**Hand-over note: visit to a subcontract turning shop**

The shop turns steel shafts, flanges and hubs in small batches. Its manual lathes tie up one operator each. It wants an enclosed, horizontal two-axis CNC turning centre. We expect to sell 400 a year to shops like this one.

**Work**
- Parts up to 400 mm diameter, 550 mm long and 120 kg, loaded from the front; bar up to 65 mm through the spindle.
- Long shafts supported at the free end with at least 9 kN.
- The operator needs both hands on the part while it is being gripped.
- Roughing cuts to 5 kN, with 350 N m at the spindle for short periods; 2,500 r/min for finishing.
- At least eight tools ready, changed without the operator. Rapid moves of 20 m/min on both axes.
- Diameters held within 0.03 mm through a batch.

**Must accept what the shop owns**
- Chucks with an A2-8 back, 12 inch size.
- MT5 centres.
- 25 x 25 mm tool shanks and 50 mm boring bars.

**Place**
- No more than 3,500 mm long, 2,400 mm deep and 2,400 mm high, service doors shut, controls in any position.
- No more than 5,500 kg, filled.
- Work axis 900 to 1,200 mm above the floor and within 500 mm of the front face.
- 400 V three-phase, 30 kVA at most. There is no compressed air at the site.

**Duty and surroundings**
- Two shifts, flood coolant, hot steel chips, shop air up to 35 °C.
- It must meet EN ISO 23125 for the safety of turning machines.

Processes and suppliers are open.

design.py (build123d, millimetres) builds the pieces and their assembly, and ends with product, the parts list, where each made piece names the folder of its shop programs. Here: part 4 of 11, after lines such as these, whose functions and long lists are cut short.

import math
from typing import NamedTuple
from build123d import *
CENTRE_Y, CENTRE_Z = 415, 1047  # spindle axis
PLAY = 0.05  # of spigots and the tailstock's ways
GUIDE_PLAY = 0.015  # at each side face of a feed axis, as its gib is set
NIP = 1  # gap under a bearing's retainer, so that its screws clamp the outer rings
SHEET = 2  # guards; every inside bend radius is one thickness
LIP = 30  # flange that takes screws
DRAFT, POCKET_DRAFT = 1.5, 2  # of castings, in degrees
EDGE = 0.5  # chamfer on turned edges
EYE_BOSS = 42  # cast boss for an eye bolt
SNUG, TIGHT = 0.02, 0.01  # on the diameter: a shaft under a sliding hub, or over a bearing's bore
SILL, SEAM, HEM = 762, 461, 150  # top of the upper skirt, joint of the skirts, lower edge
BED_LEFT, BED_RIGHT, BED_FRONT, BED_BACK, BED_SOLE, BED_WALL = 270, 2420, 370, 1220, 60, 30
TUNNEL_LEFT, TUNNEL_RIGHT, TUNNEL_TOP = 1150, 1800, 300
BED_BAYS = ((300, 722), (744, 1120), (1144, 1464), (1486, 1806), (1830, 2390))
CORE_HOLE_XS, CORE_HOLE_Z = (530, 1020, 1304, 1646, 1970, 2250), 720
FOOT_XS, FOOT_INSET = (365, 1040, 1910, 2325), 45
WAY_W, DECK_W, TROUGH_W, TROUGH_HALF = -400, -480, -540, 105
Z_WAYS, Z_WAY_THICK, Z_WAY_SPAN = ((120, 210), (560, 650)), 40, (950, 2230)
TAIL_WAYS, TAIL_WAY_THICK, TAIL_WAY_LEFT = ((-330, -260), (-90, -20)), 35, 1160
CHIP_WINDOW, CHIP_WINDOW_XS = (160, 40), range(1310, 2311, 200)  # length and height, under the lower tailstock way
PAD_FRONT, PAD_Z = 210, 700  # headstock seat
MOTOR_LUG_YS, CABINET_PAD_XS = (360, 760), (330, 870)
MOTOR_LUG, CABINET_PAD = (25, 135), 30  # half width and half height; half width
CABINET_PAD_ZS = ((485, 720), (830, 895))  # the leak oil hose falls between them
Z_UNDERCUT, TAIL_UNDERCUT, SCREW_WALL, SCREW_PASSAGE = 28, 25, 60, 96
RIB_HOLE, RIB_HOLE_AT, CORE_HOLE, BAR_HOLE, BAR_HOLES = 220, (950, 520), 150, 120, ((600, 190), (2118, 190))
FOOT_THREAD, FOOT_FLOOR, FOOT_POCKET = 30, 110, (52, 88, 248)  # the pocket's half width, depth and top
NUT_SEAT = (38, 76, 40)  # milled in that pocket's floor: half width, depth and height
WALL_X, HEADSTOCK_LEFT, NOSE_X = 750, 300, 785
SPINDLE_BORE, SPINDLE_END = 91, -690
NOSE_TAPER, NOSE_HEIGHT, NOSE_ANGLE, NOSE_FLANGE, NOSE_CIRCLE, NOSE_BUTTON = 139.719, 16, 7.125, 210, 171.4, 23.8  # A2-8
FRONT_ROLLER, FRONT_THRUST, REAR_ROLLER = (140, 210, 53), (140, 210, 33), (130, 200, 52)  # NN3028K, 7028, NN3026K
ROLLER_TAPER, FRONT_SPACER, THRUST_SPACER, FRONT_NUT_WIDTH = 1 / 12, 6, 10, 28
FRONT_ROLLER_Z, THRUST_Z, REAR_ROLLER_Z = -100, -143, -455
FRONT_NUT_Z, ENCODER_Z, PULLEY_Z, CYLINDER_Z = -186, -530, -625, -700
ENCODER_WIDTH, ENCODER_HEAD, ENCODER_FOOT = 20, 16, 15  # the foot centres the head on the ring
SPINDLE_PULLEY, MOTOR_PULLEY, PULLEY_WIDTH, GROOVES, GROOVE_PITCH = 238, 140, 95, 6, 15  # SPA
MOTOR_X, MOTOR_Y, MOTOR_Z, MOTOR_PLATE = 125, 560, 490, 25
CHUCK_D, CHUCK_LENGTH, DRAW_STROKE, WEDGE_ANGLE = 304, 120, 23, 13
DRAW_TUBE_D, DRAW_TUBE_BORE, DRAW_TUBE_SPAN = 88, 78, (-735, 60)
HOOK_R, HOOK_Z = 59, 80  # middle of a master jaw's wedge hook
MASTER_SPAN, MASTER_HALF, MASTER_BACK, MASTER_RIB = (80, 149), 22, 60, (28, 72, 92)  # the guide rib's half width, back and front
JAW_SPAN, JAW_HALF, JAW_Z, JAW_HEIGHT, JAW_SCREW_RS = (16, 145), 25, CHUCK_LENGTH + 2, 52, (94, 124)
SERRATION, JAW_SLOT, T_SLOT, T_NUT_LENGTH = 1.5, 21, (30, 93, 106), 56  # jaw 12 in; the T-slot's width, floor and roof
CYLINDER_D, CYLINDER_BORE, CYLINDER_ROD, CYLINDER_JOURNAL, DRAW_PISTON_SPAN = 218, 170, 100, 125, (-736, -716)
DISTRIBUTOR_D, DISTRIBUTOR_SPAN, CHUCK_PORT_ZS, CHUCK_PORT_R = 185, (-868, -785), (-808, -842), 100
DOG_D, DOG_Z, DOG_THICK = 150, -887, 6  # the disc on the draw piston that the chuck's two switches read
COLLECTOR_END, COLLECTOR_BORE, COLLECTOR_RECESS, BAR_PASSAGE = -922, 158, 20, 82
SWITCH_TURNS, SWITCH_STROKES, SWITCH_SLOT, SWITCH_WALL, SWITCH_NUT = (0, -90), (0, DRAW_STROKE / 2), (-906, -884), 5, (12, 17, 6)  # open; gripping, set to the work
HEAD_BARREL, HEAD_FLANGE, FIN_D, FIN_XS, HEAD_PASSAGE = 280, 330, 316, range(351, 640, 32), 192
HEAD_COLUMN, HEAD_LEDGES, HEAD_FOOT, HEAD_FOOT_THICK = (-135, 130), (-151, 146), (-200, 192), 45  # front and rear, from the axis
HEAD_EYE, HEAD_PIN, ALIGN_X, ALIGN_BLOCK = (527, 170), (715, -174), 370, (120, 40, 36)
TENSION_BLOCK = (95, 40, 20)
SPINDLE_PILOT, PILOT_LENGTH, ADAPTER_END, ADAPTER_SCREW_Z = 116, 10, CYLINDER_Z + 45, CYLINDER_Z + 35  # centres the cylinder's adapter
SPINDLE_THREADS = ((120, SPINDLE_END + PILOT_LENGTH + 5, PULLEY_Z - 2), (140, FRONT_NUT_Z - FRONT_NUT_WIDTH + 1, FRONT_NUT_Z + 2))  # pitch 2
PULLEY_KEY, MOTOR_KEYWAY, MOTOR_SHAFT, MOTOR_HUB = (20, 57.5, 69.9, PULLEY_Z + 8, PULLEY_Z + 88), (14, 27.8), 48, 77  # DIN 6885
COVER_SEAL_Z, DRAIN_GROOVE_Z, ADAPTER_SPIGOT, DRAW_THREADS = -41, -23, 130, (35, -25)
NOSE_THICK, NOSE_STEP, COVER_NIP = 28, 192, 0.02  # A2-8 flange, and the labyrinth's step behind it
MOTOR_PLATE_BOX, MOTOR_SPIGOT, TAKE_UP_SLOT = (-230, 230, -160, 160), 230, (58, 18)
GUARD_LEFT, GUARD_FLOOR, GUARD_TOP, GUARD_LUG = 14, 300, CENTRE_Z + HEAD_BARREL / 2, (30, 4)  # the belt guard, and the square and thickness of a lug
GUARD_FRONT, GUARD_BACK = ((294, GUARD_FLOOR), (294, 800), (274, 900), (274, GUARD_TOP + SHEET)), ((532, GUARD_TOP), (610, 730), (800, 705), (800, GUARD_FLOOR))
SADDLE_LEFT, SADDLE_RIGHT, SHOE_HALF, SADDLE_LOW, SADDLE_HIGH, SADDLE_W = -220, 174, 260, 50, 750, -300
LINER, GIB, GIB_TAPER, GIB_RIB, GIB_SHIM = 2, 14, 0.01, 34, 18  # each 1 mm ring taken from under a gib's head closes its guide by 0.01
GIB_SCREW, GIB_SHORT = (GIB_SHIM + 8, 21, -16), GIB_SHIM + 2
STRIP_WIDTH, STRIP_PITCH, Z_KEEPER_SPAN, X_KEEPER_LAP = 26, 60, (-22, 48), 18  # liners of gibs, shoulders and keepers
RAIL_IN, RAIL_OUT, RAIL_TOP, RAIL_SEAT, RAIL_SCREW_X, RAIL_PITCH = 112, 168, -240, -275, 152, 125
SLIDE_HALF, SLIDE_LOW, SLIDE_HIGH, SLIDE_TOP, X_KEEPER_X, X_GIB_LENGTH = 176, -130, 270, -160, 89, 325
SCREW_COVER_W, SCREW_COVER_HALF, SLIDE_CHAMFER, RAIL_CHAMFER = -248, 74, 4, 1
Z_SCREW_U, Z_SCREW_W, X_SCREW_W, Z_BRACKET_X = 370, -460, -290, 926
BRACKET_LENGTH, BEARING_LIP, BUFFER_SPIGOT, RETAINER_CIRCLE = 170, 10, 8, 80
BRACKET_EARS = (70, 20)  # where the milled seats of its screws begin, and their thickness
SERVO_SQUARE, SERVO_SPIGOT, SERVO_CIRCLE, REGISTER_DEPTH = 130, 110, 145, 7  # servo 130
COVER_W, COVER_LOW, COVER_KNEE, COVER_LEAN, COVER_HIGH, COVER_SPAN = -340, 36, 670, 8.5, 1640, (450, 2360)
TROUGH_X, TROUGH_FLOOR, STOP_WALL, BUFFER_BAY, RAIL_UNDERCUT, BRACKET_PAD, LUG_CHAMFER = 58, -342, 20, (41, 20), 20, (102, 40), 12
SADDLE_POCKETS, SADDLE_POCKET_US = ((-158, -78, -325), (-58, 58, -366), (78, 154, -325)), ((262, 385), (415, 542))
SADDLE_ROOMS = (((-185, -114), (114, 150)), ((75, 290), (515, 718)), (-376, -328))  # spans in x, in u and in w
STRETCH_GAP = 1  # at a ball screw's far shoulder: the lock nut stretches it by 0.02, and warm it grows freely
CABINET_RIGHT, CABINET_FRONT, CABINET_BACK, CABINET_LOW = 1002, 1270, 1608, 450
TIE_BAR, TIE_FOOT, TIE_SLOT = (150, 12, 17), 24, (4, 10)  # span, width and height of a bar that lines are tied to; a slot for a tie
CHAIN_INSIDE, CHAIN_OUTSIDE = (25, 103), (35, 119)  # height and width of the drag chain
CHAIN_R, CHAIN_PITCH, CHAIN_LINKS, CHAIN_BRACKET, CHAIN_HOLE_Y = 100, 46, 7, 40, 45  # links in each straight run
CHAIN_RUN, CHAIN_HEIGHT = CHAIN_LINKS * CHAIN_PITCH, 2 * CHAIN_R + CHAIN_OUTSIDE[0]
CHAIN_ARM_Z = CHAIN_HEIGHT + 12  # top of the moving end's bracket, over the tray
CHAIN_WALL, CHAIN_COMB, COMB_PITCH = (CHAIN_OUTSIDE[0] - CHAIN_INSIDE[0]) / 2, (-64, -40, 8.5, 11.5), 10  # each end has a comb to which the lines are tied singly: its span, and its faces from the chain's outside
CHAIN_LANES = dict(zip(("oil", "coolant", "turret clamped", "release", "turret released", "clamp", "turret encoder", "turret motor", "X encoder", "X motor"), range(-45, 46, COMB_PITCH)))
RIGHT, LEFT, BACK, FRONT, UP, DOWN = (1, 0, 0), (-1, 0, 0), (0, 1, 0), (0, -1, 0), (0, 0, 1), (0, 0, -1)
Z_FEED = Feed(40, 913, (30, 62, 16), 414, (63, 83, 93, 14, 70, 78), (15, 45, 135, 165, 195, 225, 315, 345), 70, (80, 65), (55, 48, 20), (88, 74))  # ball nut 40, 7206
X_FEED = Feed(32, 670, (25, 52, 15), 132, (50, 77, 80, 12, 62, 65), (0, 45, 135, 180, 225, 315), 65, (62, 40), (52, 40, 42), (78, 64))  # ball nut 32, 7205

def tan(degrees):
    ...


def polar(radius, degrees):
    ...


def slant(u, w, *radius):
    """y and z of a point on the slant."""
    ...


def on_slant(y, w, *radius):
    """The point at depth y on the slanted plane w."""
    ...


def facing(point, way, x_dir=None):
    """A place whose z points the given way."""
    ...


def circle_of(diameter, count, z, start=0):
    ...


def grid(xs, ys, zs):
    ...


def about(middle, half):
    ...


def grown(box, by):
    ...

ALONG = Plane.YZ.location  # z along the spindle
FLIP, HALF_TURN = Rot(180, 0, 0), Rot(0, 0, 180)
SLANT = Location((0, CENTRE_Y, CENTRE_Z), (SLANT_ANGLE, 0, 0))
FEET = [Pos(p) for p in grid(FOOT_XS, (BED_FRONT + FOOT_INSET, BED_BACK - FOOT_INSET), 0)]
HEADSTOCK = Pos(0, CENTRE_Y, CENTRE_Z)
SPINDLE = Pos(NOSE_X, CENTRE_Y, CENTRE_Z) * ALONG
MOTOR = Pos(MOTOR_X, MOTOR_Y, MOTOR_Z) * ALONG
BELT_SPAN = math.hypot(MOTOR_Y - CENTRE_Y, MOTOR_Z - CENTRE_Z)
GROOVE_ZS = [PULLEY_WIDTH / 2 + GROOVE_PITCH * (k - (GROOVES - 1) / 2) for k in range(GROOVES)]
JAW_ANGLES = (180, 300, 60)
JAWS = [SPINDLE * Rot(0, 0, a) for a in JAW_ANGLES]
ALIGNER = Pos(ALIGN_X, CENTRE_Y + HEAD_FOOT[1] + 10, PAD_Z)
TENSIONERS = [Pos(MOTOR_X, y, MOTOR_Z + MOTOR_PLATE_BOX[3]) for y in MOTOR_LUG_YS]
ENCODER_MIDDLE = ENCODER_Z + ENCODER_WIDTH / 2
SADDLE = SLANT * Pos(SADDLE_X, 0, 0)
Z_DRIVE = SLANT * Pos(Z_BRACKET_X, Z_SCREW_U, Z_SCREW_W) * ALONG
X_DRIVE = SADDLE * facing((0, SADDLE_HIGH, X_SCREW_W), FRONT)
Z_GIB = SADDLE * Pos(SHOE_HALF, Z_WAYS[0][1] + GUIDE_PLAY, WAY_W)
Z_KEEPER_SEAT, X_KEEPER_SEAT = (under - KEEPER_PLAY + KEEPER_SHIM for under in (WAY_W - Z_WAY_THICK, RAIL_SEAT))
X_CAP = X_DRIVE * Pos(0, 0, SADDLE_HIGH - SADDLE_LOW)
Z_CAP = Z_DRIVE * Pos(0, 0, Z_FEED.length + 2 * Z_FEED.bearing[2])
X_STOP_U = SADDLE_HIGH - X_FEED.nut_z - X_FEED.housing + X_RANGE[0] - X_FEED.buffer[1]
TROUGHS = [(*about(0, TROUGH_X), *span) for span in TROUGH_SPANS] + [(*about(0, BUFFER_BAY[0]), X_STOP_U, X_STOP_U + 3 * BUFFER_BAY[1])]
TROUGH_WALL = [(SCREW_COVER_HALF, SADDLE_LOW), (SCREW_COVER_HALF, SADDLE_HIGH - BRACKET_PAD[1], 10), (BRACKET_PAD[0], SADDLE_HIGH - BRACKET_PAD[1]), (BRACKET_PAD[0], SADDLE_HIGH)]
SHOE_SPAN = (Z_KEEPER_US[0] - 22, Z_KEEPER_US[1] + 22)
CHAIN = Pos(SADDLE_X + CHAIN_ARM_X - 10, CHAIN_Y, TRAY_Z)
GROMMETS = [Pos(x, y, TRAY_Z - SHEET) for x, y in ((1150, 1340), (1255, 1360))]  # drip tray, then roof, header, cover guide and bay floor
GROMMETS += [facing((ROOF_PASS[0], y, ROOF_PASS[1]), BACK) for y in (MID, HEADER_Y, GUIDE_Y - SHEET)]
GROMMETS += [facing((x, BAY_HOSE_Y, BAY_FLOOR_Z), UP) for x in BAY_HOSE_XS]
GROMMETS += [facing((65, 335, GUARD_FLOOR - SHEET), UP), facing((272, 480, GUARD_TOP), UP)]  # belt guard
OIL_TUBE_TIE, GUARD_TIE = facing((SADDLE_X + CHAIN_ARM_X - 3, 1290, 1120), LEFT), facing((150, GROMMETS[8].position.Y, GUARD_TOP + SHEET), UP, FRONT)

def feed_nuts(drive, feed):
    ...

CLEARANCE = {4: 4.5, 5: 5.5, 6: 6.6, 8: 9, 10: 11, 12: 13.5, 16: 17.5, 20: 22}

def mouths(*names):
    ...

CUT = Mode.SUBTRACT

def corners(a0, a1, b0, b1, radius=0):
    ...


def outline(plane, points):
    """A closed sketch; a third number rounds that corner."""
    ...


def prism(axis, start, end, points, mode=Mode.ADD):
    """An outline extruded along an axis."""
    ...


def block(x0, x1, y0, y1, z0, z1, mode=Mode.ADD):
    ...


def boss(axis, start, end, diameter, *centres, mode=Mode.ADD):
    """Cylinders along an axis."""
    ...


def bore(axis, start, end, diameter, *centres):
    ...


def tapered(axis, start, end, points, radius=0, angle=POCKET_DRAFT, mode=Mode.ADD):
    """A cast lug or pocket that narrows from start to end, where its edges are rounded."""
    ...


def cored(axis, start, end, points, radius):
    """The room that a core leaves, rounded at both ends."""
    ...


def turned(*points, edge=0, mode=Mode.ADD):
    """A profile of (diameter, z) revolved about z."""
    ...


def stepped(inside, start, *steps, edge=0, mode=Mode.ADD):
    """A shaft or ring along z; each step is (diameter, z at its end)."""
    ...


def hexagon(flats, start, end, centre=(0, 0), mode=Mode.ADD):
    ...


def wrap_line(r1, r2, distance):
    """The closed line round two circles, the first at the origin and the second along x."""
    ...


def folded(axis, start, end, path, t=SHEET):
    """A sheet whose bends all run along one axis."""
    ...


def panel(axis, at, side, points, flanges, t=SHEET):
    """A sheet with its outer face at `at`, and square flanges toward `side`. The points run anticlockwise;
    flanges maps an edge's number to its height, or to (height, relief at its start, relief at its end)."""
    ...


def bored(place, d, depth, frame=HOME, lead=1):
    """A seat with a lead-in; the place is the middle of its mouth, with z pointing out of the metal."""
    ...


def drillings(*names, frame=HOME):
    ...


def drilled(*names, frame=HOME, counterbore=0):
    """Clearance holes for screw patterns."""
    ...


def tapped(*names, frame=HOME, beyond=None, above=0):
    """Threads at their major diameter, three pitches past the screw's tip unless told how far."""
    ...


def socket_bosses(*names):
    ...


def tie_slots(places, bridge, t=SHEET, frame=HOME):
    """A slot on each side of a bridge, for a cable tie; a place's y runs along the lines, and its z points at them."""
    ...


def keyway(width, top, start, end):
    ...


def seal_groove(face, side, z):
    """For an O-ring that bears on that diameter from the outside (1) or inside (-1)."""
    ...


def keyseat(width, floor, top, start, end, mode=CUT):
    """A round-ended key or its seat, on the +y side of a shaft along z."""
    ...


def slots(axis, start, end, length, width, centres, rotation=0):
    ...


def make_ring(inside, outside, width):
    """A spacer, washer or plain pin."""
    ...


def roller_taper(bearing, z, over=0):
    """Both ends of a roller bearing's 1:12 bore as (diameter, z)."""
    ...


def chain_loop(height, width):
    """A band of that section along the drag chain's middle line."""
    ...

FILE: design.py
def chain_comb(half_width, low, high):
    start, end, *_ = CHAIN_COMB
    block(start, end, *about(0, half_width), low, high)
    with Locations(((start + end) / 2, 0, (low + high) / 2)):
        with GridLocations(1, COMB_PITCH, 1, len(CHAIN_LANES) + 1):
            Box(*TIE_SLOT[::-1], high - low, mode=CUT)


def make_drag_chain():
    (height, width), inside, middle = CHAIN_OUTSIDE, CHAIN_INSIDE[1], CHAIN_HEIGHT / 2
    bent = int(math.pi * CHAIN_R / CHAIN_PITCH)
    with BuildPart() as chain:
        add(chain_loop(height, width))
        add(chain_loop(*CHAIN_INSIDE), mode=CUT)
        with Locations(*[(CHAIN_PITCH * (k + 0.5), 0, middle) for k in range(CHAIN_LINKS)]):
            Box(CHAIN_PITCH / 2, inside, CHAIN_HEIGHT, mode=CUT)  # windows between the cross bars
        with Locations(*[Pos(CHAIN_RUN, 0, middle) * Rot(0, 180 * (k + 0.5) / bent - 90, 0) * Pos(CHAIN_R, 0, 0) for k in range(bent)]):
            Box(1.5 * height, inside, CHAIN_PITCH / 2, mode=CUT)
        for side in about(0, width / 2):
            bore("y", *about(side, 1), 15, *[(CHAIN_PITCH * k, z) for k in range(CHAIN_LINKS + 1) for z in about(middle, CHAIN_R)])  # the links' pins
        chain_comb(width / 2, *CHAIN_COMB[2:])
        for side in about(0, width / 2 - 2):
            block(*CHAIN_COMB[:2], *about(side, 2), 0, CHAIN_COMB[2])  # the comb's feet
        drilled("Chain screw", frame=CHAIN)
        bore("z", height - CHAIN_WALL, height, 14, *grid(-CHAIN_BRACKET / 2, about(0, CHAIN_HOLE_Y), 0))  # for those screws
    return chain.part


def make_chain_bracket():
    """The chain's moving end, screwed to the saddle's arm; its cheeks take the last link's pins."""
    (height, width), pins = CHAIN_OUTSIDE, CHAIN_HEIGHT - CHAIN_OUTSIDE[0] / 2
    with BuildPart() as bracket:
        block(-CHAIN_BRACKET, 0, *about(0, width / 2 + 4), CHAIN_HEIGHT - height, CHAIN_ARM_Z)
        boss("y", *about(0, width / 2 + 4), height, (0, pins))
        block(-CHAIN_BRACKET, height, *about(0, width / 2), 0, CHAIN_HEIGHT, CUT)
        chain_comb(width / 2 + 4, CHAIN_HEIGHT - CHAIN_COMB[3], CHAIN_HEIGHT - CHAIN_COMB[2])
        tapped("Chain end screw", frame=CHAIN)
    return bracket.part


# ---------------------------------------------------------------- bed
BED_WAYS = (  # edges, thickness, span, and the undercuts in which keepers and clamp plates run
    (Z_WAYS[0], Z_WAY_THICK, Z_WAY_SPAN, (Z_UNDERCUT, 0)),
    (Z_WAYS[1], Z_WAY_THICK, Z_WAY_SPAN, (0, Z_UNDERCUT)),
    (TAIL_WAYS[0], TAIL_WAY_THICK, (TAIL_WAY_LEFT, BED_RIGHT), (0, TAIL_UNDERCUT)),
    (TAIL_WAYS[1], TAIL_WAY_THICK, (TAIL_WAY_LEFT, BED_RIGHT), (TAIL_UNDERCUT, 0)),
)
SCREW_WALLS = ((Z_BRACKET_X, Z_BRACKET_X + SCREW_WALL), (Z_BRACKET_X + Z_FEED.length - BEARING_LIP, Z_CAP.position.X))
FOOT_FACES = ((BED_FRONT, 1), (BED_BACK, -1))


def way(edges, thick, span, undercuts):
    (low, high), (under_low, under_high), root, under = edges, undercuts, DECK_W - 5, WAY_W - thick
    lower = [(low, under), (low + under_low, under), (low + under_low, root)] if under_low else [(low, root)]
    upper = [(high - under_high, root), (high - under_high, under), (high, under)] if under_high else [(high, root)]
    prism("x", *span, [slant(*p) for p in (*upper, (high, WAY_W), (low, WAY_W), *lower)])


def chip_windows():
    """In x and w: chips and coolant leave the channel between the tailstock's ways down the deck's slope"""
    return [corners(*about(x, CHIP_WINDOW[0] / 2), DECK_W, DECK_W + CHIP_WINDOW[1], 10) for x in CHIP_WINDOW_XS]


def bed_body():
    """The outside of a torque tube on two legs"""
    low, high = about(Z_SCREW_U, TROUGH_HALF)
    flare = (TUNNEL_TOP - BED_SOLE) * tan(POCKET_DRAFT)
    with BuildPart() as body:
        trough = [slant(high + 2, DECK_W, 8), slant(high, TROUGH_W, 10), slant(low, TROUGH_W, 10), slant(low - 2, DECK_W, 8)]
        prism("x", BED_LEFT, BED_RIGHT, [(BED_FRONT, BED_SOLE), (BED_BACK, BED_SOLE), on_slant(BED_BACK, DECK_W, 8), *trough, on_slant(BED_FRONT, DECK_W)])
        prism("x", BED_LEFT, WALL_X, [(PAD_FRONT, PAD_Z), (PAD_FRONT, 420, 30), (BED_FRONT, TUNNEL_TOP, 20), (BED_FRONT, TUNNEL_TOP - 20), (800, TUNNEL_TOP - 20), (800, PAD_Z)])  # headstock seat
        prism("y", BED_FRONT, BED_BACK, [(TUNNEL_LEFT, BED_SOLE), (TUNNEL_RIGHT, BED_SOLE), (TUNNEL_RIGHT - flare, TUNNEL_TOP, 40), (TUNNEL_LEFT + flare, TUNNEL_TOP, 40)], CUT)
        for x in FOOT_XS:
            for face, inward in FOOT_FACES:
                tapered("y", face, face + inward * FOOT_POCKET[1], corners(*about(x, FOOT_POCKET[0]), FOOT_FLOOR + 5, FOOT_POCKET[2], 14), 8, mode=CUT)
        for start, end in SCREW_WALLS:
            prism("x", start, end, [slant(*p) for p in ((low - 14, TROUGH_W - 5), (high + 14, TROUGH_W - 5), (high + 9, WAY_W - 8, 12), (low - 9, WAY_W - 8, 12))])
        for y in MOTOR_LUG_YS:
            tapered("x", BED_LEFT, MOTOR_X + MOTOR_PLATE, corners(*about(y, MOTOR_LUG[0] + 3), *about(MOTOR_Z, MOTOR_LUG[1] + 3), 14), angle=DRAFT)
        for x in CABINET_PAD_XS:
            for span in CABINET_PAD_ZS:
                tapered("y", BED_BACK, CABINET_FRONT, corners(*about(x, CABINET_PAD), *span, 12))
    return body.part


def bed_rooms(reach=0):
    """Five bays between ribs, and the openings through which their cores are held"""
    low, high = about(Z_SCREW_U, TROUGH_HALF + BED_WALL)
    front, back, deck = BED_FRONT + BED_WALL, BED_BACK - BED_WALL, DECK_W - BED_WALL
    roof = [on_slant(back, deck, 20), slant(high, deck, 15), slant(high, TROUGH_W - BED_WALL, 25), slant(low, TROUGH_W - BED_WALL, 25), slant(low, deck, 15)]
    seat = [(756, PAD_Z - 45, 40), (PAD_FRONT + BED_WALL, PAD_Z - 45, 20), (PAD_FRONT + BED_WALL, 435, 20), (front, 315, 40)]
    with BuildPart() as rooms:
        for start, end in BED_BAYS:
            floor = BED_WALL + (TUNNEL_TOP if TUNNEL_LEFT < (start + end) / 2 < TUNNEL_RIGHT else BED_SOLE)
            cored("x", start, end, [(front, floor, 20), (back, floor, 20), *roof, *(seat if end < WALL_X else [on_slant(front, deck, 20)])], 12)
        for x in FOOT_XS:
            for face, inward in FOOT_FACES:
                tapered("y", face, face + inward * (FOOT_POCKET[1] + 22), corners(*about(x, 90), BED_SOLE, FOOT_POCKET[2] + 22, 25), 15, mode=CUT)
        boss("x", BED_LEFT - reach, BED_RIGHT + reach, RIB_HOLE, RIB_HOLE_AT)
        boss("y", back - 25, BED_BACK + reach, CORE_HOLE, *[(x, CORE_HOLE_Z) for x in CORE_HOLE_XS])
        boss("y", BED_FRONT - reach, BED_BACK + reach, BAR_HOLE, *BAR_HOLES)  # lifting bars
    return rooms.part


def make_bed():
    outside, pair = Z_FEED.bearing[1], 2 * Z_FEED.bearing[2]
    with BuildPart() as bed:
        add(bed_body())
        add(bed_rooms(), mode=CUT)
        for sizes in BED_WAYS:
            way(*sizes)
        add([SLANT * prism("y", TAIL_WAYS[0][0] - 1, TAIL_WAYS[0][1], window, Mode.PRIVATE) for window in chip_windows()], mode=CUT)
        for x in FOOT_XS:
            for face, inward in FOOT_FACES:
                prism("y", face, face + inward * NUT_SEAT[1], corners(*about(x, NUT_SEAT[0]), FOOT_FLOOR, FOOT_FLOOR + NUT_SEAT[2], 10), CUT)
        bore("z", BED_SOLE, FOOT_FLOOR, FOOT_THREAD, *[tuple(foot.position) for foot in FEET])  # M30 x 2
        bored(Z_DRIVE * FLIP, SCREW_PASSAGE, SCREW_WALL, lead=0)
        bored(Z_CAP, outside - 7, pair + BEARING_LIP, lead=0)
        bored(Z_CAP, outside, pair)
        drillings("Headstock pin seat", "Z bracket dowel seat", "Stage bar seat")
        tapped("Headstock bolt", "Align block screw", "Motor plate bolt", "Stay foot screw", "Z bracket screw", "Z cap screw", "Way guard screw", "Apron screw", "Tailstock stop screw",
               "Bulkhead screw", "Outrigger screw", "End wall screw", "Drip tray screw", "Chip pan screw", "Oil tank screw", "Cabinet bolt", "Earth screw", "Bearer screw", "Belt guard screw",
               "Bed end bar screw", "Bed back bar screw")
        tapped("Tension screw", beyond=12)
    return bed.part


def make_levelling_foot():
    with BuildPart() as foot:
        turned((0, 0), (100, 0), (100, 18), (50, 32), (30, 32), (30, 145), (0, 145))
        hexagon(19, 145, 160)
    return foot.part


# ---------------------------------------------------------------- headstock
HEAD_SOLE = PAD_Z - CENTRE_Z
HEAD_SEATS = (  # mouth, diameter and depth
    (facing((WALL_X, 0, 0), RIGHT), FRONT_ROLLER[1], WALL_X - NOSE_X - THRUST_Z + FRONT_THRUST[2]),
    (facing((HEADSTOCK_LEFT, 0, 0), LEFT), REAR_ROLLER[1], NOSE_X + REAR_ROLLER_Z + REAR_ROLLER[2] - HEADSTOCK_LEFT),
)


def headstock_body(stock=0):
    """A finned barrel on a column; stock lies on the faces that are machined."""
    left, right, top = HEADSTOCK_LEFT - stock, WALL_X + stock, HEAD_SOLE + HEAD_FOOT_THICK
    front, rear = HEAD_FOOT[0], HEAD_FOOT[1] + stock / 2
    fins = [p for x in FIN_XS for p in ((HEAD_BARREL, x - 8, 4), (FIN_D, x - 5, 3), (FIN_D, x + 5, 3), (HEAD_BARREL, x + 8, 4))]
    with BuildPart() as body:
        add(ALONG * turned((0, left), (HEAD_BARREL, left), *fins, (HEAD_BARREL, WALL_X - 58, 8), (HEAD_FLANGE, WALL_X - 54, 5), (HEAD_FLANGE, right), (0, right), mode=Mode.PRIVATE))
        column = [(HEAD_COLUMN[1], top + 6, 10), (HEAD_COLUMN[1], 0), (HEAD_COLUMN[0], 0), (HEAD_COLUMN[0], top + 6, 10)]
        prism("x", left, right, [(front, HEAD_SOLE - stock), (rear, HEAD_SOLE - stock), (rear, top + 4), *column, (front, top + 4)])
        boss("z", 0, HEAD_EYE[1] + stock, EYE_BOSS, (HEAD_EYE[0], 0))
    return body.part


def headstock_rooms(reach=0):
    front, rear = HEAD_COLUMN[0] + 25, HEAD_COLUMN[1] - 25
    start, end = HEADSTOCK_LEFT + HEAD_SEATS[1][2] + 18, WALL_X - HEAD_SEATS[0][2] - 30
    with BuildPart() as rooms:
        add(ALONG * turned((0, start), (228, start, 10), (228, end, 10), (0, end), mode=Mode.PRIVATE))
        floor = HEAD_SOLE - 20 - reach
        cored("x", HEADSTOCK_LEFT + 25, WALL_X - 25, [(front, floor, 12), (rear, floor, 12), (rear, -95, 12), (0, -185, 120), (front, -91, 12)], 10)
    return rooms.part


def make_headstock():
    top = HEAD_SOLE + HEAD_FOOT_THICK
    with BuildPart() as housing:
        add(headstock_body())
        add(headstock_rooms(), mode=CUT)
        for ledge, edge in zip(HEAD_LEDGES, HEAD_FOOT):
            block(HEADSTOCK_LEFT, WALL_X, ledge, edge, top, top + 10, CUT)
        bore("x", HEADSTOCK_LEFT, WALL_X, HEAD_PASSAGE)
        for seat in HEAD_SEATS:
            bored(*seat, lead=2)
        drillings("Headstock pin hole", "Headstock eye", frame=HEADSTOCK)
        drilled("Headstock bolt", frame=HEADSTOCK)
        tapped("Front cover screw", "Rear cover screw", "Bulkhead screw", "Align pull screw", "Guard top screw", frame=HEADSTOCK)
    return housing.part


def make_align_block():
    """Its two screws swing the headstock about the pin until the spindle is parallel to the ways."""
    length, width, height = ALIGN_BLOCK
    with BuildPart() as aligner:
        prism("z", 0, height, corners(*about(0, length / 2), 0, width, 3))
        drilled("Align block screw", frame=ALIGNER, counterbore=height)
        drilled("Align pull screw", frame=ALIGNER)
        tapped("Align push screw", frame=ALIGNER)
    return aligner.part


def nose_taper(height, mode=Mode.ADD):
    turned((0, 0), (NOSE_TAPER, 0), (NOSE_TAPER - 2 * height * tan(NOSE_ANGLE), height), (0, height), mode=mode)


def make_spindle():
    (rear, rear_start, rear_end), (front, front_start, front_end) = SPINDLE_THREADS
    shoulders = REAR_ROLLER_Z + REAR_ROLLER[2] + 2, FRONT_ROLLER_Z + FRONT_ROLLER[2] + FRONT_SPACER
    with BuildPart() as spindle:
        stepped(0, SPINDLE_END, (SPINDLE_PILOT - TIGHT, rear_start), (rear, rear_end), (rear - 3, PULLEY_Z + 2), (REAR_ROLLER[0] - SNUG, REAR_ROLLER_Z - 6), (REAR_ROLLER[0] - 3, REAR_ROLLER_Z - 3),
                (REAR_ROLLER[0] + TIGHT, shoulders[0]), (front - 3, front_start), (front, front_end), (front - 3, front_end + 5),
                (FRONT_ROLLER[0] + TIGHT, shoulders[1]), (165, -33), (NOSE_STEP, -NOSE_THICK), (NOSE_FLANGE, 0), edge=0.7)
        for bearing, z, shoulder in zip((REAR_ROLLER, FRONT_ROLLER), (REAR_ROLLER_Z, FRONT_ROLLER_Z), shoulders):
            small, large = roller_taper(bearing, z, TIGHT)
            turned((0, z), small, large, (large[0], shoulder), (0, shoulder))
        stepped(NOSE_FLANGE - 5, DRAIN_GROOVE_Z - 1.5, (NOSE_FLANGE, DRAIN_GROOVE_Z + 1.5), mode=CUT)  # flings coolant into the cover's groove
        nose_taper(NOSE_HEIGHT)  # A2-8 nose
        bored(Pos(0, 0, NOSE_HEIGHT), SPINDLE_BORE, NOSE_HEIGHT - SPINDLE_END)
        bore("z", -8, 0, NOSE_BUTTON, (NOSE_CIRCLE / 2, 0))
        drillings("Nose hole", frame=SPINDLE)
        tapped("Button screw", frame=SPINDLE)
        keyseat(*PULLEY_KEY)
    return spindle.part


def make_drive_button():
    d = NOSE_BUTTON - SNUG
    with BuildPart() as button:
        turned((9, -8), (d - 1, -8), (d, -7.5), (d, 7), (d - 2, 8), (14, 8), (14, -1), (9, -1))
    return button.part


def make_front_cover():
    """Its spigot is ground at assembly, so that it nips the outer rings by 0.02 before the flange seats."""
    face, ring, spigot = WALL_X - NOSE_X + COVER_NIP, FRONT_ROLLER_Z + FRONT_ROLLER[2], FRONT_ROLLER[1] - PLAY
    with BuildPart() as cover:
        turned((166, ring + 1), (194, ring + 1), (194, ring), (spigot, ring), (spigot, face), (HEAD_BARREL, face), (HEAD_BARREL, -19), (HEAD_BARREL - 4, -17),
               (NOSE_FLANGE + 1, -17), (NOSE_FLANGE + 1, -NOSE_THICK - 1), (NOSE_STEP + 1, -NOSE_THICK - 1), (NOSE_STEP + 1, -34), (166, -34), edge=EDGE)
        stepped(NOSE_FLANGE, DRAIN_GROOVE_Z - 2.5, (219, DRAIN_GROOVE_Z + 2.5), mode=CUT)  # catch groove of the labyrinth
        seal_groove(FRONT_ROLLER[1], -1, COVER_SEAL_Z)
        drillings("Cover drain", frame=SPINDLE)
        drilled("Front cover screw", frame=SPINDLE, counterbore=10)
    return cover.part


def make_rear_cover():
    face, spigot = HEADSTOCK_LEFT - NOSE_X, REAR_ROLLER[1] - PLAY
    with BuildPart() as cover:
        turned((151, face - 12), (260, face - 12), (260, face), (spigot, face), (spigot, REAR_ROLLER_Z), (184, REAR_ROLLER_Z), (184, face + 10), (151, face + 10), edge=EDGE)
        for z in (face - 7, face + 1):  # grease grooves of the labyrinth
            stepped(150, z, (157, z + 4), mode=CUT)
        drilled("Rear cover screw", frame=SPINDLE)
        tapped("Encoder screw", frame=SPINDLE, beyond=5)
    return cover.part


def spacer(inside, outside, width):
    with BuildPart() as ring:
        stepped(inside, 0, (outside, width), edge=EDGE)
    return ring.part


def make_outer_spacer():
    return spacer(195, FRONT_ROLLER[1] - 0.1, THRUST_SPACER)


def make_inner_spacer():
    return spacer(FRONT_ROLLER[0] + PLAY, 160, THRUST_SPACER)


def make_front_spacer():
    """Ground at assembly: it stops the roller bearing on its taper where the clearance is gone."""
    return make_ring(144.5, 165, FRONT_SPACER)


def make_rear_spacer():
    """Ground at assembly like the front one; it stands on the front lock nut."""
    return spacer(SPINDLE_THREADS[1][0] - 3 + 2 * PLAY, 154, FRONT_NUT_Z - FRONT_NUT_WIDTH - REAR_ROLLER_Z - REAR_ROLLER[2])


def make_seal_sleeve():
    return spacer(REAR_ROLLER[0] + PLAY, 150, REAR_ROLLER_Z - ENCODER_Z - 20)


def make_encoder_head():
    with BuildPart() as head:
        prism("z", *about(ENCODER_MIDDLE, ENCODER_HEAD / 2), corners(-22, 22, 90.5, 118, 4))
        prism("z", ENCODER_MIDDLE, ENCODER_MIDDLE + ENCODER_HEAD / 2 + ENCODER_FOOT, corners(-22, 22, 98, 118, 4))
        drilled("Encoder screw", frame=SPINDLE, counterbore=10)
    return head.part


def vee(pitch_d, z, inner, outer):
    """An SPA groove or belt rib, 11 wide on the pitch circle, as (diameter, z)."""
    return [(pitch_d + 2 * r, z + side * (5.5 + r * tan(19))) for side, r in ((-1, outer), (-1, inner), (1, inner), (1, outer))]


def pulley_rim(pitch_d):
    return [(pitch_d + 5.5, 0), *[p for z in GROOVE_ZS for p in vee(pitch_d, z, -11, 2.75)], (pitch_d + 5.5, PULLEY_WIDTH)]


def make_spindle_pulley():
    with BuildPart() as pulley:
        turned((REAR_ROLLER[0], 0), *pulley_rim(SPINDLE_PULLEY), (REAR_ROLLER[0], PULLEY_WIDTH), edge=1)
        keyway(PULLEY_KEY[0], PULLEY_KEY[2], 0, PULLEY_WIDTH)
    return pulley.part


def make_motor_pulley():
    with BuildPart() as pulley:
        turned((MOTOR_SHAFT, 0), *pulley_rim(MOTOR_PULLEY), (72, PULLEY_WIDTH), (72, MOTOR_HUB), (MOTOR_SHAFT, MOTOR_HUB), edge=1)
        keyway(*MOTOR_KEYWAY, 0, MOTOR_HUB)
    return pulley.part

def make_pulley_washer():
    return spacer(17, 70, 8)


def make_belt():
    ribs = [p for z in GROOVE_ZS for p in vee(SPINDLE_PULLEY, z, -7, 3.5)]
    section = [*ribs, (SPINDLE_PULLEY + 11, ribs[-1][1]), (SPINDLE_PULLEY + 11, ribs[0][1])]
    with BuildPart() as belt:
        sweep(outline(Plane.XZ, [(-d / 2, z) for d, z in section]), wrap_line(SPINDLE_PULLEY / 2, MOTOR_PULLEY / 2, BELT_SPAN))
    return belt.part


def make_spindle_motor_case():
    with BuildPart() as case:
        prism("z", -20, 0, corners(-130, 130, -130, 130, 20))
        boss("z", 0, 5, MOTOR_SPIGOT)
        prism("z", -350, -20, [polar(128, 22.5 + 45 * k) for k in range(8)])
        turned((0, -440), (226, -440, 20), (226, -350), (0, -350))  # fan cowl
        with PolarLocations(62, 24):
            block(-26, 26, -2.5, 2.5, -440, -430, CUT)  # grille
        prism("y", 110, 185, corners(-65, 65, -115, -30, 8))  # terminal box
        socket_bosses("spindle power", "spindle encoder", "spindle fan")
        drilled("Spindle motor screw", frame=MOTOR)
        stepped(0, -340, (55.2, -300.1), (141, -49.9), (55.2, 5), mode=CUT)
    return case.part


def make_spindle_motor_rotor():
    with BuildPart() as rotor:
        stepped(0, -335, (55, -300), (140, -50), (55, 35), (MOTOR_SHAFT, 110))
        keyseat(14, 0, 27.5, 40, 106, Mode.ADD)
        tapped("Pulley screw", frame=MOTOR)
    return rotor.part


TAKE_UP_SLOTS = [(y - MOTOR_Y, z) for y in MOTOR_LUG_YS for z in about(0, 100)]


def make_motor_plate():
    with BuildPart() as plate:
        prism("z", 0, MOTOR_PLATE, corners(*MOTOR_PLATE_BOX, 8))
        bore("z", 0, MOTOR_PLATE, MOTOR_SPIGOT + 0.1)
        slots("z", 0, MOTOR_PLATE, *TAKE_UP_SLOT, TAKE_UP_SLOTS, 90)
        drillings("Motor plate eye", frame=MOTOR)
        tapped("Spindle motor screw", frame=MOTOR, beyond=6)
        tapped("Tension block screw", frame=MOTOR)
    return plate.part


def make_tension_block():
    """Its screw draws the motor plate down and tightens the belt."""
    length, width, height = TENSION_BLOCK
    with BuildPart() as tensioner:
        prism("z", 0, height, corners(0, length, *about(0, width / 2), 3))
        drilled("Tension block screw", "Tension screw", frame=TENSIONERS[0])
    return tensioner.part


def make_cylinder_adapter():
    """Centred on the spindle's pilot and locked by three brass-tipped screws."""
    thread, start, _ = SPINDLE_THREADS[0]  # M120 x 2
    with BuildPart() as adapter:
        stepped(102, CYLINDER_Z - 5, (ADAPTER_SPIGOT - SNUG, CYLINDER_Z), (CYLINDER_D, CYLINDER_Z + 20), (155, ADAPTER_END), edge=EDGE)
        bored(Pos(0, 0, ADAPTER_END), thread, ADAPTER_END - start)
        bore("z", SPINDLE_END + PILOT_LENGTH, start, thread + 1)  # thread relief
        bored(Pos(0, 0, SPINDLE_END + PILOT_LENGTH), SPINDLE_PILOT, PILOT_LENGTH, lead=EDGE)
        drilled("Cylinder screw", frame=SPINDLE)
        tapped("Adapter screw", frame=SPINDLE, above=9)
    return adapter.part


def make_chuck_cylinder():
    (rear, front), (back, face) = DISTRIBUTOR_SPAN, DRAW_PISTON_SPAN
    with BuildPart() as body:
        stepped(CYLINDER_ROD + 0.1, rear - 8, (CYLINDER_JOURNAL + 15, rear - 0.1), (CYLINDER_JOURNAL, front), (CYLINDER_D, CYLINDER_Z))
        bore("z", back - DRAW_STROKE, face, CYLINDER_BORE + 0.1)
        bore("z", CYLINDER_Z - 6, CYLINDER_Z, ADAPTER_SPIGOT)
        tapped("Cylinder screw", frame=SPINDLE)
    return body.part


def make_chuck_piston():
    (back, face), (end, dog), nose = DRAW_PISTON_SPAN, about(DOG_Z, DOG_THICK / 2), CYLINDER_Z - 5
    with BuildPart() as piston:
        stepped(DRAW_TUBE_BORE, end, (DOG_D, dog), (CYLINDER_ROD, back), (CYLINDER_BORE, face), (CYLINDER_ROD, nose))
        bore("z", DRAW_TUBE_SPAN[0], nose, DRAW_TUBE_D)
    return piston.part


def port_pads(diameter, *names):
    """Flat seats round the ports in the distributor's or the collector's wall."""
    with Locations(*[SPINDLE.inverse() * port for port in mouths(*names)]):
        boss("z", -12, 0, diameter)


def make_oil_distributor():
    rear, front = DISTRIBUTOR_SPAN
    with BuildPart() as sleeve:
        stepped(CYLINDER_JOURNAL + 0.1, rear, (DISTRIBUTOR_D, front - 0.1))
        block(-115, -80, -20, 20, -865, -810)  # lug for the stay
        port_pads(28, "Chuck port")
        port_pads(46, "Leak oil port")
        for z in (*CHUCK_PORT_ZS, sum(CHUCK_PORT_ZS) / 2):
            stepped(CYLINDER_JOURNAL, z - 3, (CYLINDER_JOURNAL + 10, z + 3), mode=CUT)  # ring channels
        drillings("Chuck port", "Leak oil port", frame=SPINDLE)
        tapped("Stay head screw", "Collector screw", frame=SPINDLE)
    return sleeve.part


def make_coolant_collector():
    """Catches the coolant that runs back through the draw tube; each switch is clamped in a slot along the stroke."""
    front, (d, flats, _), inside = DISTRIBUTOR_SPAN[0], SWITCH_NUT, CHUCK_PORT_R - SWITCH_WALL
    with BuildPart() as track:
        block(*about(0, flats / 2 + 0.2), DOG_D / 2, inside, COLLECTOR_END + 4, front)
        keyseat(d + 0.4, inside, CHUCK_PORT_R, SWITCH_SLOT[0] - d / 2, SWITCH_SLOT[1] + d / 2, Mode.ADD)
    with BuildPart() as collector:
        stepped(BAR_PASSAGE, COLLECTOR_END, (DISTRIBUTOR_D, front))
        port_pads(28, "Collector drain")
        with Locations(*[Rot(0, 0, turn) for turn in SWITCH_TURNS]):
            block(-flats, flats, COLLECTOR_BORE / 2, CHUCK_PORT_R, COLLECTOR_END, front)
            add(track.part, mode=CUT)
        bore("z", COLLECTOR_END + 4, front, COLLECTOR_BORE)
        drillings("Collector drain", frame=SPINDLE)
        drilled("Collector screw", frame=SPINDLE, counterbore=COLLECTOR_RECESS)
    return collector.part


def make_chuck_switch():
    with BuildPart() as switch:
        stepped(0, DOG_D / 2 + 2 - CHUCK_PORT_R, (12, 14), (10.5, 17), (12, 26), edge=EDGE)  # sensor M12, with its M12 socket
        hexagon(17, 0, 4)
    return switch.part


def make_draw_tube():
    with BuildPart() as tube:
        stepped(DRAW_TUBE_BORE, DRAW_TUBE_SPAN[0], (DRAW_TUBE_D, DRAW_TUBE_SPAN[1]), edge=1.5)  # M88 x 2 at both ends
    return tube.part


def make_cylinder_stay():
    with BuildPart() as stay:
        panel("y", CENTRE_Y - 119, 1, [(210, 632), (BED_LEFT, 632), (BED_LEFT, 695), (225, 695), (-25, 1010), (-25, 1067), (-80, 1067), (-80, 995)], {1: 42}, 4)
        drilled("Stay foot screw", "Stay head screw")
    return stay.part


def guard_notch(left, right, leg, low, high, axis="x"):
    """Cut square to a slanted leg of a guard, between two heights."""
    a, b = (Vector(p) for p in leg)
    ends, across = [a + (b - a) * ((z - a.Y) / (b.Y - a.Y)) for z in (low, high)], (b - a).normalized().cross(Vector(UP)) * 5
    prism(axis, left, right, [tuple(p)[:2] for p in (ends[0] - across, ends[0] + across, ends[1] + across, ends[1] - across)], CUT)


def guard_half(path):
    """A tongue of its top lies on the headstock's barrel."""
    folded("x", GUARD_LEFT, HEADSTOCK_LEFT - 2, path)
    top = max(z for _, z in path)
    block(HEADSTOCK_LEFT - 2, HEADSTOCK_LEFT + 32, *about(CENTRE_Y, LIP / 2), top, top + SHEET)


def make_front_belt_guard():
    """With the rear half it encloses belt, pulleys and chuck cylinder, from the left side to bed and headstock"""
    with BuildPart() as guard:
        guard_half([(MOTOR_Y - 1, GUARD_FLOOR), *GUARD_FRONT, (CENTRE_Y + LIP / 2, GUARD_TOP + SHEET)])
        block(BED_LEFT, HEADSTOCK_LEFT, 0, MOTOR_Y, 0, PAD_Z + 5, CUT)
        guard_notch(0, 50, GUARD_FRONT[:2], SILL - 8, SILL + 8)
        grommet_holes(GROMMETS[7:8])
        drilled("Guard top screw", "Guard lap screw")
    return guard.part


def make_rear_belt_guard():
    """Parts the belt from the Z cover"""
    with BuildPart() as guard:
        guard_half([(CENTRE_Y - LIP / 2, GUARD_TOP), *GUARD_BACK, (MOTOR_Y + 1, GUARD_FLOOR)])
        block(BED_LEFT, HEADSTOCK_LEFT, MOTOR_Y, BED_BACK, 0, SILL - 10, CUT)
        guard_notch(BED_LEFT, HEADSTOCK_LEFT, GUARD_BACK[:2], SILL - 20, SILL)
        for right, *span in ((50, SILL - 8, SILL + 8), (60, 872, 916), (55, 1148, 1172)):  # the sill's flanges, the leak oil hose, the chuck's hoses
            guard_notch(0, right, GUARD_BACK[:2], *span)
        guard_notch(0, 92, GUARD_BACK[2:], 600, 680)  # the motor's cables
        grommet_holes(GROMMETS[8:])
        tie_slots([GUARD_TIE], 8)
        drilled("Guard top screw")
        tapped("Guard lap screw")
    return guard.part


def make_guard_lug():
    side, thick = GUARD_LUG
    with BuildPart() as lug:
        prism("z", 0, thick, [(0, -side / 2), (side, -side / 2, 5), (side, side / 2, 5), (0, side / 2)])
        bore("z", 0, thick, CLEARANCE[6], (side / 2, 0))
    return lug.part


def wedge_hook(start, end, play, reach, mode):
    """The T-shaped hook of a master jaw, or its slot in the plunger."""
    near, far = (HOOK_R - (z - HOOK_Z) * tan(WEDGE_ANGLE) for z in (start, end))
    prism("y", *about(0, 16 + play), [(near - 5 - play, start), (near + 5 + play, start), (far + 5 + play, end), (far - 5 - play, end)], mode)
    prism("y", *about(0, 8 + play), [(near, start), (reach, start), (reach, end), (far, end)], mode)


def make_chuck_body():
    with BuildPart(mode=Mode.PRIVATE) as guide:
        block(HOOK_R, CHUCK_D / 2, *about(0, MASTER_HALF + PLAY), MASTER_BACK - PLAY, CHUCK_LENGTH)
        block(HOOK_R, CHUCK_D / 2, *grown((*about(0, MASTER_RIB[0]), *MASTER_RIB[1:]), PLAY))
    with BuildPart() as body:
        turned((SPINDLE_BORE, 0), (230, 0), (230, 12), (CHUCK_D, 12), (CHUCK_D, CHUCK_LENGTH - 4), (CHUCK_D - 8, CHUCK_LENGTH), (SPINDLE_BORE, CHUCK_LENGTH))
        nose_taper(NOSE_HEIGHT + 1, CUT)  # A2-8 chuck
        stepped(0, NOSE_HEIGHT, (104.2, 62 - DRAW_STROKE), (146.1, 106), mode=CUT)
        bore("z", 0, 10, NOSE_BUTTON + 0.4, (NOSE_CIRCLE / 2, 0))
        with Locations(*[Rot(0, 0, a) for a in JAW_ANGLES]):
            add(guide.part, mode=CUT)
        drilled("Chuck bolt", frame=SPINDLE, counterbore=25)
        bore("z", CHUCK_LENGTH - 18, CHUCK_LENGTH, 10, *circle_of(250, 3, 0, 15), *circle_of(250, 3, 0, -15))  # for work stops
    return body.part


def make_chuck_plunger():
    with BuildPart(mode=Mode.PRIVATE) as slot:
        wedge_hook(62, 106, PLAY, 80, Mode.ADD)
    with BuildPart() as plunger:
        stepped(DRAW_TUBE_BORE, 42, (104, 62), (146, 106))
        bore("z", 42, DRAW_TUBE_SPAN[1], DRAW_TUBE_D)
        with Locations(*[Rot(0, 0, a) for a in JAW_ANGLES]):
            add(slot.part, mode=CUT)
    return plunger.part


def serration(side):
    """Cuts 60 degree teeth into the face of a jaw that looks toward side."""
    rise, end = SERRATION / 4 / tan(30), JAW_Z + 2 * side
    teeth = [(k * SERRATION / 2, JAW_Z + rise * (-1) ** k) for k in range(int(CHUCK_D / SERRATION))]
    prism("y", *about(0, JAW_HALF), [*teeth, (teeth[-1][0], end), (0, end)], CUT)


def make_master_jaw():
    (half, *rib), (width, floor, roof) = MASTER_RIB, T_SLOT
    with BuildPart() as jaw:
        block(*MASTER_SPAN, *about(0, MASTER_HALF), MASTER_BACK, JAW_Z + 1)
        block(*MASTER_SPAN, *about(0, half), *rib)
        wedge_hook(MASTER_BACK, 100, 0, MASTER_SPAN[0] + 5, Mode.ADD)
        block(*MASTER_SPAN, *about(0, width / 2), floor, roof, CUT)
        block(*MASTER_SPAN, *about(0, JAW_SLOT / 2), roof, JAW_Z + 1, CUT)
        serration(1)
    return jaw.part


def make_jaw_nut():
    (width, floor, roof), span = T_SLOT, about(sum(JAW_SCREW_RS) / 2, T_NUT_LENGTH / 2)
    with BuildPart() as nut:
        block(*span, *about(0, width / 2 - 0.5), floor + 1.5, roof)
        block(*span, *about(0, (JAW_SLOT - PLAY) / 2), roof, JAW_Z + 4)
        tapped("Jaw screw", frame=JAWS[0], beyond=10)
    return nut.part


def make_top_jaw():
    tip, heel = JAW_SPAN
    side = [(tip, -8), (tip + 10, -JAW_HALF), (heel, -JAW_HALF)]
    with BuildPart() as jaw:
        prism("z", JAW_Z - 1, JAW_Z + JAW_HEIGHT, side + [(x, -y) for x, y in side[::-1]])
        block(tip, heel, *about(0, JAW_SLOT / 2), JAW_Z - 1, JAW_Z + 5, CUT)
        drilled("Jaw screw", frame=JAWS[0], counterbore=25)
        serration(-1)
    return jaw.part


# ---------------------------------------------------------------- feed drives
def make_ball_screw(feed):
    journal, pair = feed.bearing[0], 2 * feed.bearing[2]
    with BuildPart() as screw:
        stepped(0, -95, (journal - 5, -BEARING_LIP - pair - 16), (journal, -BEARING_LIP), (feed.d, feed.length - STRETCH_GAP), (journal, feed.length + pair + 16))
    return screw.part


def make_ball_nut(feed):
    body, length, flange, thick, flats, circle = feed.nut
    with BuildPart() as nut:
        stepped(feed.d + 0.4, -thick, (flange, 0), (body, length - thick))
        Box(flange, flats, 2 * length, mode=Mode.INTERSECT)
        bore("z", -thick, 0, 9, *[polar(circle / 2, a) for a in feed.nut_angles])
        bore("y", 0, body / 2, 4, (0, feed.housing / 2))  # oil hole
    return nut.part


BRACKET_FLANGE, BRACKET_ROOM, BRACKET_WINDOW = (98, 42, 24), 100, (-37, 37, -151, -57)  # the flange's half length, half width and cast thickness


def bracket_body(stock=0):
    """A square tube with a flange, parted through its axis; stock lies on both ends."""
    half, (length, width, thick) = SERVO_SQUARE / 2, BRACKET_FLANGE
    ridge = half * (1 + tan(DRAFT))
    flange = [(length + 1, 10), (length + 1, -thick, 4), (ridge - 1, -thick, 6), (ridge - 1, -2 * thick)]
    with BuildPart() as body:
        prism("z", -BRACKET_LENGTH - stock, stock, [(-half, -half, 8), (half, -half, 8), (ridge, 0), (half, half, 8), (-half, half, 8), (-ridge, 0)])
        for side in (1, -1):
            tapered("y", 0, side * width, flange + [(-x, *rest) for x, *rest in flange[::-1]], angle=DRAFT)
        split(bisect_by=Plane.XY.offset(stock), keep=Keep.BOTTOM)
        tapered("y", half, 20, corners(*BRACKET_WINDOW, 12), mode=CUT)  # to reach the coupling
    return body.part


def motor_bracket(axis, drive, feed):
    outside, pair = feed.bearing[1], 2 * feed.bearing[2]
    with BuildPart() as bracket:
        add(bracket_body())
        stepped(0, -BRACKET_LENGTH, (BRACKET_ROOM, NIP - BEARING_LIP - pair), (outside - 7, 0), mode=CUT)
        bored(facing((0, 0, -BRACKET_LENGTH), DOWN), SERVO_SPIGOT, REGISTER_DEPTH)
        bored(facing((0, 0, NIP - BEARING_LIP - pair), DOWN), outside, pair - NIP)
        for side in (1, -1):
            block(side * BRACKET_EARS[0], side * 110, -50, 50, -BRACKET_EARS[1] - 10, -BRACKET_EARS[1], CUT)
        drillings(f"{axis} bracket dowel hole", f"{axis} tap relief", frame=drive)
        drilled(f"{axis} bracket screw", frame=drive)
        tapped(f"{axis} retainer screw", f"{axis} motor screw", frame=drive)
    return bracket.part


def make_z_motor_bracket():
    return motor_bracket("Z", Z_DRIVE, Z_FEED)


def make_x_motor_bracket():
    return motor_bracket("X", X_DRIVE, X_FEED)


def bearing_retainer(axis, drive, feed):
    with BuildPart() as retainer:
        stepped(feed.bearing[1] - 7, 0, (95, 8), edge=EDGE)
        drilled(f"{axis} retainer screw", frame=feed_nuts(drive, feed)[0])
    return retainer.part


def make_z_retainer():
    return bearing_retainer("Z", Z_DRIVE, Z_FEED)


def make_x_retainer():
    return bearing_retainer("X", X_DRIVE, X_FEED)


def make_coupling(feed):
    with BuildPart() as coupling:
        stepped(0, -145, (66, -114), *[(62 if k % 2 else 50, -111 + 3 * k) for k in range(7)], (66, -62))
        stepped(0, -145, (24, -112), (44, -95), (feed.bearing[0] - 5, -62), mode=CUT)
    return coupling.part


def feed_buffer(feed):
    """A polyurethane cone of 90 Shore A round the screw, which the ball nut meets past its stored limit"""
    (foot, length), spigot, inside = feed.buffer, feed.bearing[1] - 7, feed.d + 3
    with BuildPart() as buffer:
        turned((inside, -BUFFER_SPIGOT), (spigot - 0.4, -BUFFER_SPIGOT), (spigot + 0.4, 0), (foot, 0), (feed.nut[0] - 1, length), (inside + 2, length))
    return buffer.part


def make_z_buffer():
    return feed_buffer(Z_FEED)


def make_x_buffer():
    return feed_buffer(X_FEED)


def lug_outline(feed, top):
    half, under, _ = feed.lug
    side = [(half, top), (half, LUG_CHAMFER - under), (half - LUG_CHAMFER, -under)]
    return side + [(-x, y) for x, y in side[::-1]]


def nut_housing(drive, feed, frame):
    """The lug under a slide that takes the ball nut."""
    seat = drive * Pos(0, 0, feed.nut_z)
    add(frame.inverse() * seat * prism("z", 0, feed.housing, lug_outline(feed, 70), Mode.PRIVATE))
    bored(seat * FLIP, feed.nut[0], feed.housing, frame)


def bearing_cap(axis, place, feed):
    inside, outside = feed.bearing[1] - 7, feed.cap[0]
    with BuildPart() as cap:
        turned((inside, 0), (outside, 0), (outside, 21), (outside - 2, 22), (0, 22), (0, 18), (inside, 18), edge=EDGE)
        drilled(f"{axis} cap screw", frame=place, counterbore=8)
    return cap.part


def make_z_cap():
    return bearing_cap("Z", Z_CAP, Z_FEED)


def make_x_cap():
    return bearing_cap("X", X_CAP, X_FEED)


# ---------------------------------------------------------------- saddle and cross slide
def gib_rib(length):
    """The rib of a slide that backs a taper gib, in the gib's coordinates."""
    with BuildPart() as rib:
        prism("z", X_KEEPER_SEAT - RAIL_TOP, LINER, [(-length, GIB - length * GIB_TAPER), (0, GIB), (0, GIB_RIB), (-length, GIB_RIB)])
    return rib.part


def taper_gib(length):
    with BuildPart() as gib:
        back = [(x, GIB + x * GIB_TAPER) for x in (GIB_SHIM, GIB_SHORT - length)]
        prism("z", *about(GIB_SCREW[2], STRIP_WIDTH / 2 + 1), [(GIB_SHORT - length, LINER), (GIB_SCREW[0], LINER), (GIB_SCREW[0], 29), (GIB_SHIM, 29), *back])
        bore("x", GIB_SHIM, GIB_SCREW[0], CLEARANCE[6], GIB_SCREW[1:])
    return gib.part


def make_z_gib():
    return taper_gib(2 * SHOE_HALF)


def make_x_gib():
    return taper_gib(X_GIB_LENGTH)


def saddle_pockets():
    """Six pockets between the ways leave ribs; the outer ones run on as cored rooms under the rails"""
    xs, us, ws = SADDLE_ROOMS
    with BuildPart() as pockets:
        for left, right, floor in SADDLE_POCKETS:
            for span in SADDLE_POCKET_US:
                tapered("z", WAY_W + LINER - 6, floor, corners(left, right, *span, 16), 10)
        for across in xs:
            for span in us:
                cored("y", *span, corners(*across, *ws, 12), 10)
    return pockets.part


def make_saddle():
    under, keeper, (low, high) = WAY_W + LINER, Z_KEEPER_SEAT, SHOE_SPAN
    outside, pair = X_FEED.bearing[1], 2 * X_FEED.bearing[2]
    with BuildPart() as saddle:
        block(SADDLE_LEFT, SADDLE_RIGHT, SADDLE_LOW, SADDLE_HIGH, under, SADDLE_W)
        block(*about(0, SHOE_HALF), low, high, under, COVER_W - SHEET)
        block(*about(0, SHOE_HALF), low, Z_WAYS[0][0] - GUIDE_PLAY - LINER, keeper, under)
        block(*about(0, SHOE_HALF), Z_WAYS[1][1] + 2, high, keeper, under)
        add(SADDLE.inverse() * Z_GIB * gib_rib(2 * SHOE_HALF))
        prism("z", SADDLE_W, SCREW_COVER_W, TROUGH_WALL + [(-x, *rest) for x, *rest in TROUGH_WALL[::-1]])
        for side in (1, -1):
            block(side * (RAIL_IN + RAIL_UNDERCUT), side * RAIL_OUT, SADDLE_LOW, SADDLE_HIGH, SADDLE_W, RAIL_SEAT)
        for trough in TROUGHS:
            prism("z", TROUGH_FLOOR, SCREW_COVER_W, corners(*trough, 10), CUT)
        add(saddle_pockets(), mode=CUT)
        bored(X_CAP, outside - 7, X_STOP_U - SADDLE_LOW, SADDLE, lead=0)
        bored(X_CAP, outside, pair, SADDLE)
        nut_housing(Z_DRIVE, Z_FEED, SADDLE)
        drillings("Z way oil port", "Z way oil hole", "Z side oil port", "Z side oil hole", "Z nut oil port", "Z nut oil hole", "X bracket dowel seat", "Saddle eye", "Tow socket", frame=SADDLE)
        drilled("Z keeper screw", frame=SADDLE, counterbore=70)
        tapped("Z gib screw", "Z wiper screw", "Z nut screw", "Rail screw", "X bracket screw", "X cap screw", "Screw cover screw", "Z cover screw", "Gib lid screw", "Chain arm screw", "Oil meter screw", "Stage link screw", frame=SADDLE)
    return saddle.part
